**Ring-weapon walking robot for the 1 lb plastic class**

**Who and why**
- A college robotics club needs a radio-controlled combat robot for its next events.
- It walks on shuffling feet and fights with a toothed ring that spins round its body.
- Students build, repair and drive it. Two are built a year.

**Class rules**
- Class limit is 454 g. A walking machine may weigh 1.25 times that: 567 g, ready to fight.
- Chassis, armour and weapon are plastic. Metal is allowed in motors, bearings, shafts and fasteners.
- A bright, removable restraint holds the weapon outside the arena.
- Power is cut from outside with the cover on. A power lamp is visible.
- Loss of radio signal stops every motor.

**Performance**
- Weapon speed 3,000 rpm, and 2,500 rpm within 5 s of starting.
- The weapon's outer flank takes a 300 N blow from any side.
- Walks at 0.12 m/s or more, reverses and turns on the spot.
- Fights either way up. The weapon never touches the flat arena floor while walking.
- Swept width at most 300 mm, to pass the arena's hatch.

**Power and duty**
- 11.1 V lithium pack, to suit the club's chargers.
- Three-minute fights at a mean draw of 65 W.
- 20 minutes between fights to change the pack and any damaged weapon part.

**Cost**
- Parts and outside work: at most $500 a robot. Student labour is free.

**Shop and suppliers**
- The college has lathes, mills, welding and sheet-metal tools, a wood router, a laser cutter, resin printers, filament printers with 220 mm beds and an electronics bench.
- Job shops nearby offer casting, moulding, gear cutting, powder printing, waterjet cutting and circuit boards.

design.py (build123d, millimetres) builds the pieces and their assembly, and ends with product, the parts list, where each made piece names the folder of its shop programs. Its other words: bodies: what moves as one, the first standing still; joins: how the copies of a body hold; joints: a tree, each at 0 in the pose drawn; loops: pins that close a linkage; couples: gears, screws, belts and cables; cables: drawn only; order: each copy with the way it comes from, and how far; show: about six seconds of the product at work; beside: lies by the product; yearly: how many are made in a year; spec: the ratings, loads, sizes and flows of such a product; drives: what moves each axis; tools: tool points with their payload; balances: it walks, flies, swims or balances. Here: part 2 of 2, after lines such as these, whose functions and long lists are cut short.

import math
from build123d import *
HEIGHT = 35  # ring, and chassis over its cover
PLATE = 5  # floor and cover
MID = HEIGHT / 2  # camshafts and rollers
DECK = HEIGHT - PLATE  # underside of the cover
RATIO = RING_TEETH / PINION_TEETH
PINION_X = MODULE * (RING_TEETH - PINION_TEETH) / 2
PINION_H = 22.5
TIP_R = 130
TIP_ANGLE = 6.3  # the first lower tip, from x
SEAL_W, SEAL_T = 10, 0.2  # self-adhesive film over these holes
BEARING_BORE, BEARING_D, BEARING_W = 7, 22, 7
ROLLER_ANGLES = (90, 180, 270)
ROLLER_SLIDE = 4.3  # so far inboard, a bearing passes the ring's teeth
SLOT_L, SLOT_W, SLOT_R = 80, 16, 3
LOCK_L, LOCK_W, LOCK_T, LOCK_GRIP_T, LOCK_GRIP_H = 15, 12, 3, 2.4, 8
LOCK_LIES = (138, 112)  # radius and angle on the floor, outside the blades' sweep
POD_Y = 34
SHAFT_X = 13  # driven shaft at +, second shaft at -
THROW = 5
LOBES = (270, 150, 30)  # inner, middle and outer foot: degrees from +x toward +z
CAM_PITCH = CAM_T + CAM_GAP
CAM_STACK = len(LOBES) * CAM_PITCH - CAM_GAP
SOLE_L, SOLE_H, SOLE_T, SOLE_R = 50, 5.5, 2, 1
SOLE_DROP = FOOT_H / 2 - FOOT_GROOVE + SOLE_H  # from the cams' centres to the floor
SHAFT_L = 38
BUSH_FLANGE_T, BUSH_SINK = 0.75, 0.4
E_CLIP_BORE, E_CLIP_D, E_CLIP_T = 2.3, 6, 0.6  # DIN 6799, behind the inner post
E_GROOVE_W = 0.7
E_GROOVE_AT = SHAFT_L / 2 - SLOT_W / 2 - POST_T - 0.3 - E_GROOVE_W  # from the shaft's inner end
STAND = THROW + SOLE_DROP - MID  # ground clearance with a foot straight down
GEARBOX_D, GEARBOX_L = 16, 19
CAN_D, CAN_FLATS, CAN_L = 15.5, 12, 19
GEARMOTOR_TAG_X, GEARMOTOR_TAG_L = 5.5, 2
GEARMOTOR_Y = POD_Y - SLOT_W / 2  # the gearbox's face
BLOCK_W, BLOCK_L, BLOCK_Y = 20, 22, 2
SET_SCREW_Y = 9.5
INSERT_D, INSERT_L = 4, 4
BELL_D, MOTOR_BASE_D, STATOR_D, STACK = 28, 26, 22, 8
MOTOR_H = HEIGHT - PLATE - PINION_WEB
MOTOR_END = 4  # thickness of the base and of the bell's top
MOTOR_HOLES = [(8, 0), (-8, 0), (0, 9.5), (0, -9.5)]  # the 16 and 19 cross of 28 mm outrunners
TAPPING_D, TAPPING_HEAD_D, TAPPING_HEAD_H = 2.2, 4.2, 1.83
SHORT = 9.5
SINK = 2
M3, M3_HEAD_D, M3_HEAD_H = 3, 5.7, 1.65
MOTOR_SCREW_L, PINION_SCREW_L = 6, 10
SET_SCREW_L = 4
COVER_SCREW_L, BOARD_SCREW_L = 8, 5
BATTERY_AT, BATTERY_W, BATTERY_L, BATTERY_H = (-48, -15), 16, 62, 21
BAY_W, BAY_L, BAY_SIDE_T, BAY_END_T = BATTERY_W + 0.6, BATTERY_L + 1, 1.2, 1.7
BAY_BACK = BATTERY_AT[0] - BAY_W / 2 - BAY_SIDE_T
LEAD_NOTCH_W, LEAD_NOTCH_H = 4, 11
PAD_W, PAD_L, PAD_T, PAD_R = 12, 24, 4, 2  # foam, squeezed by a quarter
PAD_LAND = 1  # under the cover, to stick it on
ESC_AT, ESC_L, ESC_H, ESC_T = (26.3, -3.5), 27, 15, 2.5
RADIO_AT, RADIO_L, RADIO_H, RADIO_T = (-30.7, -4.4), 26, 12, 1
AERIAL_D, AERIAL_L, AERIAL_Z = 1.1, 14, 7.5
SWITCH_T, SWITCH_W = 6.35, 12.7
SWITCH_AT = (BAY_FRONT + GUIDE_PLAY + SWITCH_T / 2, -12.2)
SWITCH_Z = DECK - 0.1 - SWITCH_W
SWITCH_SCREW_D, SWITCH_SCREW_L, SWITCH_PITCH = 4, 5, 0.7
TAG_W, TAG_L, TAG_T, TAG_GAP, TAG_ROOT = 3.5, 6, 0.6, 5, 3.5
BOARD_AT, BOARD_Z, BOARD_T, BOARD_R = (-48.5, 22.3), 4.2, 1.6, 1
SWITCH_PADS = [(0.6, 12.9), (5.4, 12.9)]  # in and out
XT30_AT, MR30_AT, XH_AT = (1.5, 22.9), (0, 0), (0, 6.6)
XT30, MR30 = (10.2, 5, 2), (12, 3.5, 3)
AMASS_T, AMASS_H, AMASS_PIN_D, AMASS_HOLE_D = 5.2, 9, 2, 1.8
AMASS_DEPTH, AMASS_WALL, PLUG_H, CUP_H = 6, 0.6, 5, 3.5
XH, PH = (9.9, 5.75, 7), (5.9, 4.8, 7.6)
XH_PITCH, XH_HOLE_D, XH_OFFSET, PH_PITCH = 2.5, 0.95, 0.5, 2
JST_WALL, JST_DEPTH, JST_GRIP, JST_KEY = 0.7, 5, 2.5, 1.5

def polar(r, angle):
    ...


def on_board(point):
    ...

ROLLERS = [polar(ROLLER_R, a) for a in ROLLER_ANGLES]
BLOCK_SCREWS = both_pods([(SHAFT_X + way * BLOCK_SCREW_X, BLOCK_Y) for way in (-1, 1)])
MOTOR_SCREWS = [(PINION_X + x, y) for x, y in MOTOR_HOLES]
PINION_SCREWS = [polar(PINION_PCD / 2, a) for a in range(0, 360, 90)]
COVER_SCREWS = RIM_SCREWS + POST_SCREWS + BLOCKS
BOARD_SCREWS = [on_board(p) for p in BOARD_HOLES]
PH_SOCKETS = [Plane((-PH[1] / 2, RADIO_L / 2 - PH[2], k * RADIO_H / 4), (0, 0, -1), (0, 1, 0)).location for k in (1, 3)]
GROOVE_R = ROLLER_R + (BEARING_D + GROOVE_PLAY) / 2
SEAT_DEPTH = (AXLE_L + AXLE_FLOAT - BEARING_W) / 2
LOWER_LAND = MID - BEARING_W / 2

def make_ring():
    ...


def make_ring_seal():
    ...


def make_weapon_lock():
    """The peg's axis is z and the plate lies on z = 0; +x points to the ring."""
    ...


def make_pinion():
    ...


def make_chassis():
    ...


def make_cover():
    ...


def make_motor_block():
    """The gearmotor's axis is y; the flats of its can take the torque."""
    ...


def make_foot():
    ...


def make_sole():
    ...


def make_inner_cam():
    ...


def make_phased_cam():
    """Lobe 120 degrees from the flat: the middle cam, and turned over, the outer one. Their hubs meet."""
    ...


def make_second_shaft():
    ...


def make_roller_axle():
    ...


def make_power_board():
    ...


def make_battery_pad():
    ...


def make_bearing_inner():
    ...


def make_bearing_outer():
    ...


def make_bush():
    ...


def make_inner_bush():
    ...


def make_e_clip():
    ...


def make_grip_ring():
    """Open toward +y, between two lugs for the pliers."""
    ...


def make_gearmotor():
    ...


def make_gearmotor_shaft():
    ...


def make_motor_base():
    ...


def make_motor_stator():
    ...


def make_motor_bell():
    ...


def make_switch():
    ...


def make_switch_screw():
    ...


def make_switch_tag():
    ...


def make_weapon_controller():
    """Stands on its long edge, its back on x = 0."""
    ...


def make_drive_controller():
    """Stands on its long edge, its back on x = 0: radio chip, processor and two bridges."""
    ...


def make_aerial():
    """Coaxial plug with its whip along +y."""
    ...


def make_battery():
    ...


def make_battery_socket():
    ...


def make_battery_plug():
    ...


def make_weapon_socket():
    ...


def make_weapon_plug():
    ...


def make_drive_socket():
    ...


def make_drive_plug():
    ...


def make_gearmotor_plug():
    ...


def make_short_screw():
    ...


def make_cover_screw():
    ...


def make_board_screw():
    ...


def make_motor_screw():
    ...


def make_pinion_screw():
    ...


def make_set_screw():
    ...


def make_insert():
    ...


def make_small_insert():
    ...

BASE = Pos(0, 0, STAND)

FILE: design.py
PODS = [BASE, BASE * Rot(0, 0, 180)]
FOOT_YS = [POD_Y + (k - 1) * CAM_PITCH for k in range(len(LOBES))]
OUTWARD = Rot(-90, 0, 0)  # a piece's z along the pod's +y, its y downward
UPRIGHT = Rot(90, 0, 0)  # a piece's y upward
OVER = Rot(180, 0, 0)


def cam_place(x, k):
    return Pos(x, FOOT_YS[k], MID) * UPRIGHT * Rot(0, 0, LOBES[k]) * (OVER if k == 2 else Pos())


def lobe_centre(x, k):
    dx, dz = polar(THROW, LOBES[k])
    return Pos(x + dx, FOOT_YS[k], MID + dz)


def bush_place(way):
    return Pos(-SHAFT_X, POD_Y + way * (SLOT_W / 2 + BUSH_SINK), MID) * Rot(way * 90, 0, 0)


if __name__ == "__main__":
    foot, sole, inner_cam, phased_cam, block = make_foot(), make_sole(), make_inner_cam(), make_phased_cam(), make_motor_block()
    gearmotor, gearmotor_shaft, second_shaft, gearmotor_plug = make_gearmotor(), make_gearmotor_shaft(), make_second_shaft(), make_gearmotor_plug()
    bush, inner_bush, e_clip, grip_ring = make_bush(), make_inner_bush(), make_e_clip(), make_grip_ring()
    axle, inner_race, outer_race, tag = make_roller_axle(), make_bearing_inner(), make_bearing_outer(), make_switch_tag()
    cover_screw, board_screw, short_screw, motor_screw = make_cover_screw(), make_board_screw(), make_short_screw(), make_motor_screw()
    pinion_screw, insert, small_insert, set_screw = make_pinion_screw(), make_insert(), make_small_insert(), make_set_screw()
    motor = BASE * Pos(PINION_X, 0, PLATE)
    switch = BASE * Pos(*SWITCH_AT, SWITCH_Z)
    radio = BASE * Pos(*RADIO_AT, PLATE)
    board_top = BASE * Pos(*BOARD_AT, BOARD_Z + BOARD_T)
    xh = board_top * Pos(XH_AT[0], XH_AT[1] + XH_OFFSET) * Rot(0, 0, 180)
    assembly = Compound(children=[
        BASE * make_chassis(),  # Chassis-1
        BASE * make_cover(),  # Cover-1
        BASE * make_ring(),  # Ring-1
        BASE * Pos(0, 0, -SEAL_T) * make_ring_seal(),  # Ring seal-1
        BASE * Pos(PINION_X, 0, HEIGHT - PINION_H) * make_pinion(),  # Pinion-1
        motor * make_motor_base(),  # Weapon motor base-1
        motor * Pos(0, 0, MOTOR_H / 2) * make_motor_stator(),  # Weapon motor stator-1
        motor * make_motor_bell(),  # Weapon motor bell-1
        *[BASE * Pos(x, y, LOWER_LAND - SEAT_DEPTH) * axle for x, y in ROLLERS],  # Roller axle
        *[BASE * Pos(x, y, LOWER_LAND) * inner_race for x, y in ROLLERS],  # Roller bearing inner ring
        *[BASE * Pos(x, y, LOWER_LAND) * outer_race for x, y in ROLLERS],  # Roller bearing outer ring
        *[pod * Pos(SHAFT_X, BLOCK_Y, MID) * block for pod in PODS],  # Motor block
        *[pod * Pos(SHAFT_X, GEARMOTOR_Y, MID) * OUTWARD * gearmotor for pod in PODS],  # Gearmotor
        *[pod * Pos(SHAFT_X, GEARMOTOR_Y, MID) * OUTWARD * gearmotor_shaft for pod in PODS],  # Gearmotor shaft
        *[pod * Pos(-SHAFT_X, POD_Y - SHAFT_L / 2, MID) * OUTWARD * second_shaft for pod in PODS],  # Second shaft
        *[pod * Pos(-SHAFT_X, POD_Y - SHAFT_L / 2 + E_GROOVE_AT + (E_GROOVE_W - E_CLIP_T) / 2, MID) * OUTWARD * e_clip for pod in PODS],  # E-clip
        *[pod * Pos(SHAFT_X, POD_Y + CAM_STACK / 2, MID) * OUTWARD * grip_ring for pod in PODS],  # Grip ring
        *[pod * bush_place(1) * bush for pod in PODS],  # Bush
        *[pod * bush_place(-1) * inner_bush for pod in PODS],  # Inner bush
        *[pod * cam_place(x, 0) * inner_cam for pod in PODS for x in (SHAFT_X, -SHAFT_X)],  # Inner cam
        *[pod * cam_place(x, k) * phased_cam for pod in PODS for x in (SHAFT_X, -SHAFT_X) for k in (1, 2)],  # Phased cam
        *[pod * lobe_centre(0, k) * UPRIGHT * foot for pod in PODS for k in range(len(LOBES))],  # Foot
        *[pod * lobe_centre(0, k) * UPRIGHT * Pos(0, way * (SOLE_DROP - SOLE_H / 2), -SOLE_T / 2) * sole for way in (-1, 1) for pod in PODS for k in range(len(LOBES))],  # Sole
        *[pod * Pos(SHAFT_X, SET_SCREW_Y, DECK) * insert for pod in PODS],  # Insert
        *[pod * Pos(SHAFT_X, SET_SCREW_Y, MID + GEARBOX_D / 2 + SET_SCREW_L) * set_screw for pod in PODS],  # Set screw with nylon patch
        switch * make_switch(),  # Power switch-1
        switch * Pos(0, 0, SWITCH_W - SWITCH_PITCH) * make_switch_screw(),  # Power switch screw-1
        *[switch * Pos(0, SWITCH_W / 2, (SWITCH_W + way * TAG_GAP) / 2) * tag for way in (-1, 1)],  # Power switch terminal
        BASE * Pos(*ESC_AT, PLATE) * make_weapon_controller(),  # Weapon controller-1
        radio * make_drive_controller(),  # Drive controller-1
        radio * Pos(RADIO_T, RADIO_L / 2 - 1.4, AERIAL_Z + 0.5) * make_aerial(),  # Aerial-1
        *[radio * place * gearmotor_plug for place in PH_SOCKETS],  # Gearmotor plug
        BASE * Pos(*BOARD_AT, BOARD_Z) * make_power_board(),  # Power board-1
        board_top * Pos(*XT30_AT) * make_battery_socket(),  # Battery socket-1
        board_top * Pos(*XT30_AT, AMASS_H) * make_battery_plug(),  # Battery plug-1
        board_top * Pos(*MR30_AT) * make_weapon_socket(),  # Weapon socket-1
        board_top * Pos(*MR30_AT, AMASS_H) * make_weapon_plug(),  # Weapon plug-1
        xh * make_drive_socket(),  # Drive socket-1
        xh * make_drive_plug(),  # Drive plug-1
        BASE * Pos(*BATTERY_AT, PLATE) * make_battery(),  # Battery-1
        BASE * Pos(*BATTERY_AT, DECK - PAD_LAND - PAD_T) * make_battery_pad(),  # Battery pad-1
        *[BASE * Pos(x, y, DECK) * small_insert for x, y in COVER_SCREWS],  # Small insert
        *[BASE * Pos(x, y, BOARD_Z) * small_insert for x, y in BOARD_SCREWS],  # Small insert
        *[BASE * Pos(x, y, HEIGHT) * cover_screw for x, y in COVER_SCREWS],  # Cover screw
        *[BASE * Pos(x, y, BOARD_Z + BOARD_T) * board_screw for x, y in BOARD_SCREWS],  # Board screw
        *[BASE * Pos(x, y, SINK) * OVER * short_screw for x, y in BLOCK_SCREWS],  # Short screw
        *[BASE * Pos(x, y, SINK) * OVER * motor_screw for x, y in MOTOR_SCREWS],  # Motor screw with nylon patch
        *[BASE * Pos(PINION_X + x, y, HEIGHT) * pinion_screw for x, y in PINION_SCREWS],  # Pinion screw with nylon patch
        Rot(0, 0, LOCK_LIES[1]) * Pos(LOCK_LIES[0], 0, LOCK_W / 2) * UPRIGHT * make_weapon_lock(),  # Weapon lock-1
    ])

# The product
X, Y, Z = [1, 0, 0], [0, 1, 0], [0, 0, 1]
BACK_Y, BACK_Z = [0, -1, 0], [0, 0, -1]
POWER_WIRE, PHASE_WIRE, THIN_WIRE = 1.8, 1.6, 1.1  # silicone wire: 20, 22 and 26 AWG


def at(place):
    return list(place.position)


def copies(name, *numbers):
    return [f"{name}-{n}" for n in numbers]


def wire(d, colour, *way):
    """A lead that lies on the chassis, through (x, y, height, direction)."""
    return {"d": d, "finish": f"{colour} plastic", "through": [["chassis", [x, y, z + STAND], list(toward)] for x, y, z, toward in way]}


def from_plug(place, pitch, pole, height):
    """Where a lead rises from the power board; the poles count from the middle, plus on +x."""
    x, y = on_board(place)
    return x + pole * pitch, y, BOARD_Z + BOARD_T + height, Z


def battery_lead(pole, colour, z, *way):
    x, y, top, _ = from_plug(XT30_AT, XT30[1], pole, AMASS_H + PLUG_H + CUP_H)
    return wire(POWER_WIRE, colour, (BAY_BACK + BAY_SIDE_T + LEAD_NOTCH_W / 2, BATTERY_AT[1] + BATTERY_L / 2, z, Y), *way, (x, y, top, BACK_Z))


def switch_lead(k, *way):
    """Between the plugs and the guard, then along the bay to the upper or the lower terminal."""
    z = 17 - 4.5 * k
    return wire(POWER_WIRE, "red", from_plug(SWITCH_PADS[k], 0, 0, 0), *way, (-39.6, 22.8, z, (0.45, -1, 0)), (-36.8, 15, z + 2, (0, -1, 0.45)),
                (SWITCH_AT[0] - 1, SWITCH_AT[1] + SWITCH_W / 2 + TAG_L, SWITCH_Z + (SWITCH_W + TAG_GAP) / 2 - k * TAG_GAP, BACK_Y))


def weapon_lead(pole, d, colour, side_y, lane):
    """Under the cover, over the left gearbox, to the weapon controller's end."""
    start, y, z = from_plug(MR30_AT, MR30[1], pole, AMASS_H + PLUG_H + CUP_H), 15.8 + 1.8 * lane, DECK - 1
    return wire(d, colour, start, (start[0] + 6, side_y, z, X), (-16, y, z, X), (14, y, z, X),
                (24.4 + 0.8 * lane, y, 23 - 1.5 * lane, (0.6, -0.3, -0.7)), (ESC_AT[0] + ESC_T / 2, ESC_AT[1] + ESC_L / 2, 18.6 - 2.7 * lane, BACK_Y))


def drive_lead(pole, colour):
    """Over the switch's leads to the drive controller's top edge."""
    z = 21.3 - 1.3 * pole
    return wire(THIN_WIRE, colour, from_plug(XH_AT, XH_PITCH, pole, XH[2] + JST_GRIP), (-41.4, 26, z, (1, -1, 0)), (-33, 13, z + 1.5, (0.5, -1, 0)),
                (RADIO_AT[0] + RADIO_T / 2, 5 + 1.6 * pole, PLATE + RADIO_H, BACK_Z))


def gearmotor_lead(side, way, colour, *route):
    """From a plug behind the drive controller, along the floor and up to a brush tag."""
    plug = RADIO_AT[0] - PH[1] / 2, RADIO_AT[1] + RADIO_L / 2 + JST_GRIP, PLATE + (2 + side) * RADIO_H / 4 - way * PH_PITCH / 2, Y
    tag = side * SHAFT_X + way * GEARMOTOR_TAG_X, side * (GEARMOTOR_Y - GEARBOX_L - CAN_L - 1.3), MID - 1, Z
    return wire(THIN_WIRE, colour, plug, *route, tag)


def between_blocks(way):
    """The left gearmotor's leads pass over the aerial, under the second shaft and between the motor blocks."""
    x, y, z = -0.7 * way, 17.2 - 0.7 * way, PLATE + 0.7
    return (-28.5, y, 15.3 - 0.7 * way, X), (-13, y, 10, (1, 0, -0.4)), (x, 10, z, BACK_Y), (x, -8, z, BACK_Y)


def phase_lead(y):
    """Along the floor, below the pinion, through the collar's notch."""
    return wire(PHASE_WIRE, "black", (ESC_AT[0] + ESC_T, y, PLATE + 1.1, X), (PINION_X - math.sqrt(MOTOR_BASE_D ** 2 / 4 - y ** 2), y, PLATE + 1.6, X))


def pod_parts(n, side):
    """Bodies, joints, loops, joins and steps of assembly of one pod."""
    pod, out = PODS[n], [0, 1 - 2 * n, 0]
    driven, second = f"{side} camshaft", f"{side} second shaft"
    driven_cams = [f"Inner cam-{2 * n + 1}", *copies("Phased cam", 4 * n + 1, 4 * n + 2)]
    second_cams = [f"Inner cam-{2 * n + 2}", *copies("Phased cam", 4 * n + 3, 4 * n + 4)]
    feet = {f"{side} {which} foot": f"Foot-{3 * n + k + 1}" for k, which in enumerate(("inner", "middle", "outer"))}
    soles = {foot: copies("Sole", 3 * n + k + 1, 3 * n + k + 7) for k, foot in enumerate(feet.values())}  # lower, upper
    block, motor, shaft, idler = (f"{name}-{n + 1}" for name in ("Motor block", "Gearmotor", "Gearmotor shaft", "Second shaft"))
    inner_bush, outer_bush, e_clip, grip_ring = (f"{name}-{n + 1}" for name in ("Inner bush", "Bush", "E-clip", "Grip ring"))
    inserts = [f"Insert-{n + 1}", f"Small insert-{13 + n}"]
    stack = [{"put": [copy], "from": out, "travel": 25} for layer in zip(driven_cams, feet.values(), second_cams) for copy in layer]
    return {
        "bodies": {driven: [shaft, grip_ring, *driven_cams], second: [idler, e_clip, *second_cams], **{name: [foot, *soles[foot]] for name, foot in feet.items()}},
        "joints": [{"name": driven, "type": "hinge", "on": "chassis", "moves": driven, "at": at(pod * Pos(SHAFT_X, GEARMOTOR_Y, MID)), "axis": Y},
                   {"name": second, "type": "hinge", "on": "chassis", "moves": second, "at": at(pod * Pos(-SHAFT_X, POD_Y, MID)), "axis": Y},
                   *[{"name": name, "type": "hinge", "on": driven, "moves": name, "at": at(pod * lobe_centre(SHAFT_X, k)), "axis": Y} for k, name in enumerate(feet)]],
        "loops": [{"between": [name, second], "at": at(pod * lobe_centre(-SHAFT_X, k)), "axis": Y} for k, name in enumerate(feet)],
        # The flats carry the torque. A grip ring closes the driven stack; the other stack lies between the bushes' flanges.
        "joins": [[grip_ring, shaft, "clamp"], [e_clip, idler, "snap"], *[[sole, foot, "glue"] for foot, pair in soles.items() for sole in pair],
                  [inner_bush, "Chassis-1", "press"], [outer_bush, "Chassis-1", "press"],
                  *[[insert, block, "press"] for insert in inserts]],  # knurled and melted in
        # On 11.1 V: 370 rpm when walking, 416 at most; from 423 rpm on, the feet would throw the robot off the floor
        "drives": [{"joint": driven, "by": [motor, shaft], "rated": 0.06, "peak": 0.18, "speed": 2200}],
        # Each cam is greased as it goes in. The block is screwed down last, when the feet have lined it up with the second shaft.
        "order": [{"put": [inner_bush], "from": out, "travel": 6},
                  {"put": [outer_bush], "from": [-v for v in out], "travel": 6},
                  {"group": f"{side} pod", "steps": [{"put": [block]}, {"put": inserts, "from": Z, "travel": 6},
                                                     {"put": [motor, shaft], "from": out, "travel": 30},
                                                     {"put": [f"Set screw with nylon patch-{n + 1}"], "from": Z, "travel": 6},
                                                     *stack, {"put": [grip_ring], "from": out, "travel": 10}]},
                  {"put": [f"@{side} pod"], "from": Z, "travel": 45},
                  {"put": [idler], "from": out, "travel": 40},
                  {"put": [e_clip], "path": [[-8 * out[1], 0, 0], [0, 0, 20]]},
                  {"put": copies("Short screw", 1 + 2 * n, 2 + 2 * n), "from": BACK_Z, "travel": 12},
                  {"put": [lower for lower, _ in soles.values()], "from": BACK_Z, "travel": 10},
                  {"put": [upper for _, upper in soles.values()], "from": Z, "travel": 10}]}


def roller_steps(n, angle):
    """A bearing is set on its land inboard of the ring's teeth and slid out into the groove; its axle drops through it."""
    return [{"put": [f"Roller bearing inner ring-{n}", f"Roller bearing outer ring-{n}"], "path": [[*polar(ROLLER_SLIDE, angle + 180), 0], [0, 0, 25]]},
            {"put": [f"Roller axle-{n}"], "from": Z, "travel": 35}]


def scene(left, right, ring, seconds):
    rollers = {f"roller {n}": round(ring * 2 * GROOVE_R / BEARING_D) for n in (1, 2, 3)}
    return {"move": {"left camshaft": left, "right camshaft": right, "ring": ring, **rollers}, "seconds": seconds, "steady": True}


def tapped(d, pitch, places, z0, z1, male=False):
    return [{"male": male, "d": d, "pitch": pitch, "from": [x, y, z0], "to": [x, y, z1]} for x, y in places]


LEFT, RIGHT = pod_parts(0, "left"), pod_parts(1, "right")
OUTRUNNER = "brushless outrunner motor 2208, 1100 KV, 11.1 V, 13 A, shaft 4"
GEARMOTOR = "brushed gear motor 16 mm, 12 V, 450 rpm, 0.2 N m and 1.6 A at stall, 4 mm D shaft, with suppression capacitor"
SWITCH = "screw-operated mini power switch, 40 A"
RADIO = "dual brushed speed controller 2 x 2 A, 11.1 V, with 2.4 GHz receiver, failsafe, weapon output and two JST PH motor sockets"
PALE_PRINT, CLEAR_PRINT = "#c9d0ee plastic", "clear"
CHASSIS_INSERTS = copies("Small insert", *range(1, 13), 15, 16)
SOCKETS = {f"{name} plug-1": f"{name} socket-1" for name in ("Battery", "Weapon", "Drive")}

product = {
    "name": "Ring spinner combat robot with shuffling feet",
    "yearly": 2,
    "pieces": {
        "Chassis": {"folder": "chassis", "material": "PETG", "finish": CLEAR_PRINT},
        "Cover": {"folder": "cover", "material": "PETG", "finish": CLEAR_PRINT},
        "Motor block": {"folder": "motor_block", "material": "PETG", "finish": CLEAR_PRINT},
        "Ring": {"folder": "ring", "material": "PA12", "finish": PALE_PRINT},
        "Ring seal": {"folder": "ring_seal", "material": "PET", "finish": PALE_PRINT},
        "Weapon lock": {"folder": "weapon_lock", "material": "PA12", "finish": "red plastic"},
        "Pinion": {"folder": "pinion", "material": "ABS", "finish": PALE_PRINT},
        "Foot": {"folder": "foot", "material": "PLA", "finish": "#70738a plastic"},
        "Sole": {"folder": "sole", "material": "rubber NR", "finish": "dark grey rubber"},
        "Inner cam": {"folder": "inner_cam", "material": "PETG", "finish": "#8a8da3 plastic"},
        "Phased cam": {"folder": "phased_cam", "material": "PETG", "finish": "#8a8da3 plastic"},
        "Second shaft": {"folder": "second_shaft", "material": "stainless steel 303", "finish": "stainless steel"},
        "Roller axle": {"folder": "roller_axle", "material": "aluminium 7075-T6", "finish": "aluminium"},
        "Power board": {"folder": "power_board", "material": "FR4", "finish": "green"},
        "Battery pad": {"folder": "battery_pad", "material": "foam", "finish": "light grey foam"},
        "Weapon motor base": {"bought": OUTRUNNER, "material": "aluminium 7075", "finish": "black anodised", "grams": 7,
                              "threads": tapped(M3, 0.5, MOTOR_HOLES, 0, MOTOR_END)},
        "Weapon motor stator": {"bought": OUTRUNNER, "material": "copper on silicon steel", "finish": "copper", "grams": 14},
        "Weapon motor bell": {"bought": OUTRUNNER, "material": "aluminium and steel", "finish": "grey anodised", "grams": 17,
                              "threads": tapped(M3, 0.5, PINION_SCREWS, MOTOR_H, MOTOR_H - MOTOR_END)},
        "Gearmotor": {"bought": GEARMOTOR, "material": "steel", "finish": "zinc steel", "grams": 21},
        "Gearmotor shaft": {"bought": GEARMOTOR, "material": "steel", "finish": "steel", "grams": 2.7},
        "Roller bearing inner ring": {"bought": "BEARING 627", "grams": 3.5},
        "Roller bearing outer ring": {"bought": "BEARING 627", "grams": 9},
        "Bush": {"bought": "flanged plain bush 4 x 5.5 x 4, flange 9.5, plastic", "material": "filled pa6 with solid lubricant",
                 "finish": "dark grey plastic", "grams": 0.12},
        "Inner bush": {"bought": "flanged plain bush 3 x 4.5 x 5, flange 7.5, plastic", "material": "filled pa6 with solid lubricant",
                       "finish": "dark grey plastic", "grams": 0.09},
        "Grip ring": {"bought": "grip ring, a clip for plain 4 mm shafts, 0.8 thick", "material": "spring steel", "finish": "blackened steel", "grams": 0.17},
        "Power switch": {"bought": SWITCH, "material": "PA6", "finish": "white plastic", "grams": 1.2,
                         "threads": tapped(SWITCH_SCREW_D, SWITCH_PITCH, [(0, 0)], SWITCH_W, SWITCH_W - SWITCH_SCREW_L - SWITCH_PITCH)},
        "Power switch screw": {"bought": SWITCH, "material": "steel", "finish": "steel", "grams": 0.5,
                               "threads": tapped(SWITCH_SCREW_D, SWITCH_PITCH, [(0, 0)], 0, -SWITCH_SCREW_L, male=True)},
        "Power switch terminal": {"bought": SWITCH, "material": "copper", "finish": "copper", "grams": 0.18},
        "Weapon controller": {"bought": "brushless speed controller 35 A, 11.1 V, sensorless, with soft start, current limit and low-voltage cut-off",
                              "material": "FR4", "finish": "#55575f plastic", "grams": 5},
        "Drive controller": {"bought": RADIO, "material": "FR4", "finish": "#3c3e46 plastic", "grams": 2.3},
        "Aerial": {"bought": RADIO, "material": "brass", "finish": "brass", "grams": 0.2},
        "Battery": {"bought": "lithium polymer battery pack 3S, 11.1 V, 0.45 Ah, 75C, long form 62 x 16 x 21, with balance lead",
                    "material": "cells in shrink sleeve", "finish": "#b8bccb plastic", "grams": 40},
        "Battery socket": {"bought": "XT30 board socket, 30 A peak", "material": "PA6", "finish": "yellow plastic", "grams": 0.8},
        "Battery plug": {"bought": "XT30 cable plug, 30 A peak", "material": "PA6", "finish": "yellow plastic", "grams": 1},
        "Weapon socket": {"bought": "MR30 board socket, 3 poles, 30 A peak", "material": "PA6", "finish": "yellow plastic", "grams": 1},
        "Weapon plug": {"bought": "MR30 cable plug, 3 poles, 30 A peak", "material": "PA6", "finish": "yellow plastic", "grams": 1.2},
        "Drive socket": {"bought": "JST XH board socket, 3 poles, 3 A", "material": "PA6", "finish": "white plastic", "grams": 0.3},
        "Drive plug": {"bought": "JST XH cable plug, 3 poles, 3 A", "material": "PA6", "finish": "white plastic", "grams": 0.25},
        "Gearmotor plug": {"bought": "JST PH cable plug, 2 poles, 2 A", "material": "PA6", "finish": "white plastic", "grams": 0.1},
        "Cover screw": {"bought": f"ISO7045 M2x{COVER_SCREW_L}"},
        "Board screw": {"bought": f"ISO7045 M2x{BOARD_SCREW_L}"},
        "Short screw": {"bought": f"TAPPING {TAPPING_D}x{SHORT}"},
        "Motor screw with nylon patch": {"bought": f"ISO7380 M3x{MOTOR_SCREW_L}"},
        "Pinion screw with nylon patch": {"bought": f"ISO7380 M3x{PINION_SCREW_L}"},
        "E-clip": {"bought": f"DIN6799 {E_CLIP_BORE}"},
        "Set screw with nylon patch": {"bought": f"ISO4026 M3x{SET_SCREW_L}"},
        "Insert": {"bought": f"INSERT M3x{INSERT_L}"},
        "Small insert": {"bought": f"INSERT M2x{INSERT_L}"},
    },
    "bodies": {
        "chassis": ["Chassis-1"],
        "ring": ["Ring-1", "Ring seal-1"],
        "pinion": ["Pinion-1", "Weapon motor bell-1", *copies("Pinion screw with nylon patch", 1, 2, 3, 4)],
        **{f"roller {n}": [f"Roller bearing outer ring-{n}"] for n in (1, 2, 3)},
        **LEFT["bodies"], **RIGHT["bodies"],
        "switch screw": ["Power switch screw-1"],
    },
    "joins": [
        *LEFT["joins"], *RIGHT["joins"],
        *[[insert, "Chassis-1", "press"] for insert in CHASSIS_INSERTS],  # knurled and melted in
        ["Battery pad-1", "Cover-1", "glue"], ["Ring seal-1", "Ring-1", "glue"],  # their own adhesive backing
        *[[socket, "Power board-1", "solder"] for socket in SOCKETS.values()],
        # Plugs are pushed in by hand and held by their spring contacts
        *[[plug, socket, "press"] for plug, socket in SOCKETS.items()],
        *[[plug, "Drive controller-1", "press"] for plug in copies("Gearmotor plug", 1, 2)],
    ],
    "joints": [
        # The ring has no axle: it runs on three rollers. The mesh guides its fourth side, where the bump pads take a blow.
        {"name": "ring", "type": "hinge", "on": "chassis", "moves": "ring", "at": [0, 0, STAND + MID], "axis": Z},
        {"name": "pinion", "type": "hinge", "on": "chassis", "moves": "pinion", "at": [PINION_X, 0, STAND + MID], "axis": Z},
        *[{"name": f"roller {n}", "type": "hinge", "on": "chassis", "moves": f"roller {n}", "at": [x, y, STAND + MID], "axis": Z}
          for n, (x, y) in enumerate(ROLLERS, 1)],
        *LEFT["joints"], *RIGHT["joints"],
        {"name": "switch", "type": "screw", "on": "chassis", "moves": "switch screw", "at": [*SWITCH_AT, STAND + MID], "axis": Z,
         "pitch": SWITCH_PITCH, "range": [0, 360]},  # screwed down it is on, a turn back it is off
    ],
    "loops": [*LEFT["loops"], *RIGHT["loops"]],
    "couples": [
        {"follows": "pinion", "drive": "ring", "ratio": RATIO, "between": ["Pinion-1", "Ring-1"]},
    ],
    "drives": [
        # 8.7 mN m an ampere at the motor's 7 A and 13 A, less 0.5 A idle, times the ratio, less 8% in the mesh; 3,000 rpm.
        # At a friction of 0.8 the soles hold 0.16 N m against it, so the controller is set to 6 A, which gives no more.
        {"joint": "ring", "by": ["Weapon motor base-1", "Weapon motor bell-1"], "rated": 0.19, "peak": 0.36, "speed": 18000},
        *LEFT["drives"], *RIGHT["drives"],
    ],
    "tools": [{"on": "Ring-1", "at": [*polar(TIP_R, TIP_ANGLE), STAND], "payload_kg": 0}],  # a striking tip; it carries nothing
    "balances": True,  # it walks: each foot lifts in turn
    "beside": ["Weapon lock-1"],
    # One rail: battery, 11.1 V, 33 A at most > XT30 > 20 A fuse on the power board > screw switch, which stops all drives > power board with its lamp.
    # Weapon controller: 4.3 to 5.4 A at speed, set to limit at 6 A and to cut off at 9.6 V; plus and minus in 20 AWG and throttle on one MR30.
    # Three phase leads make it one unit with the outrunner.
    # Drive controller with receiver: 3 A with both motors stalled; plus, minus and the weapon's throttle in 26 AWG on one JST XH.
    # Each gearmotor, 1.5 A at stall, has one bridge and one pair on a JST PH. The switch hangs on the board by two leads.
    # Every lead is soldered or crimped on the bench and laid in from above.
    # No axis has a brake, encoder or sensor
    "cables": [
        battery_lead(0.5, "red", 24, (-54.3, 25, 26.5, (0.1, 1, 0.4)), (-48.3, 40.3, 29.5, (0.75, 1, 0))),
        battery_lead(-0.5, "black", 21.5, (-54.6, 28, 23.5, (0, 1, 0.35)), (-52.6, 40, 29, (0.55, 1, 0))),
        switch_lead(0, (-43.8, 32.6, 15.4, (1, -0.9, 0.7))), switch_lead(1, (-41.3, 29, 12.5, (0.1, -1, 0))),
        weapon_lead(-1, POWER_WIRE, "black", 19.8, 0), weapon_lead(1, POWER_WIRE, "red", 22.3, 1), weapon_lead(0, THIN_WIRE, "white", 24.6, 2),
        drive_lead(1, "red"), drive_lead(0, "white"), drive_lead(-1, "black"),
        gearmotor_lead(-1, -1, "red", (-28, 15, 9, X)),
        gearmotor_lead(-1, 1, "black", (-28, 15, 7, X), (-16, 14.6, 6.5, X)),
        gearmotor_lead(1, -1, "red", *between_blocks(-1)),
        gearmotor_lead(1, 1, "black", *between_blocks(1), (8, -15, PLATE + 0.7, X)),
        *[phase_lead(y) for y in (-2, 0, 2)],
    ],
    "order": [
        {"put": ["Chassis-1"]},
        {"put": CHASSIS_INSERTS, "from": Z, "travel": 30},
        *LEFT["order"], *RIGHT["order"],
        {"put": ["Weapon motor base-1", "Weapon motor stator-1", "Weapon motor bell-1"], "from": Z, "travel": 30},
        {"put": ["Weapon controller-1"], "from": Z, "travel": 30},
        {"put": copies("Motor screw with nylon patch", 1, 2, 3, 4), "from": BACK_Z, "travel": 10},
        {"group": "board", "steps": [{"put": ["Power board-1"]}, {"put": list(SOCKETS.values()), "from": Z, "travel": 10}]},
        {"put": ["@board"], "from": Z, "travel": 30},
        {"put": copies("Board screw", 1, 2), "from": Z, "travel": 30},
        {"put": ["Power switch-1", "Power switch screw-1", *copies("Power switch terminal", 1, 2)], "from": Z, "travel": 20},
        {"group": "receiver", "steps": [{"put": ["Drive controller-1", "Aerial-1"]}, {"put": copies("Gearmotor plug", 1, 2), "from": Y, "travel": 7}]},
        {"put": ["@receiver"], "from": Z, "travel": 30},
        {"put": ["Drive plug-1", "Weapon plug-1"], "from": Z, "travel": 25},
        # One hand holds the ring, the other fits the rollers; with the cover off, all comes out again without tools.
        {"group": "weapon", "steps": [{"put": ["Ring-1"]}, {"put": ["Ring seal-1"], "from": BACK_Z, "travel": 10}]},
        {"put": ["@weapon"], "from": Z, "travel": 50},
        *[step for n, angle in enumerate(ROLLER_ANGLES, 1) for step in roller_steps(n, angle)],
        {"put": ["Pinion-1"], "from": Z, "travel": 35},
        {"put": copies("Pinion screw with nylon patch", 1, 2, 3, 4), "from": Z, "travel": 14},
        {"put": ["Battery-1"], "from": Z, "travel": 35},
        {"put": ["Battery plug-1"], "from": Z, "travel": 25},
        {"group": "lid", "steps": [{"put": ["Cover-1"]}, {"put": ["Battery pad-1"], "from": BACK_Z, "travel": 20}]},
        {"put": ["@lid"], "from": Z, "travel": 30},
        {"put": copies("Cover screw", *range(1, len(COVER_SCREWS) + 1)), "from": Z, "travel": 15},
        {"put": ["Weapon lock-1"], "from": Z, "travel": 20},
    ],
    "show": [
        scene(720, 720, 120, 2),
        scene(360, 1080, 480, 1.5),
        scene(1440, 2160, 1800, 2.5),
    ],
    # Estimates: the watts are the mean of a fight, the loads are blows on the ring's flank, between its ribs, from behind and from in front.
    "spec": {"grams": 567, "size": [232, 236, 50.5], "volts": 11.1, "watts": 65, "run_hours": 0.05, "rpm": 3000,
             "loads": [{"on": "Ring-1", "newtons": 300, "way": X, "at": [-102, 0, STAND + 3 * HEIGHT / 4]},
                       {"on": "Ring-1", "newtons": 300, "way": [-1, 0, 0], "at": [128, 0, STAND + HEIGHT / 4]}]},
}
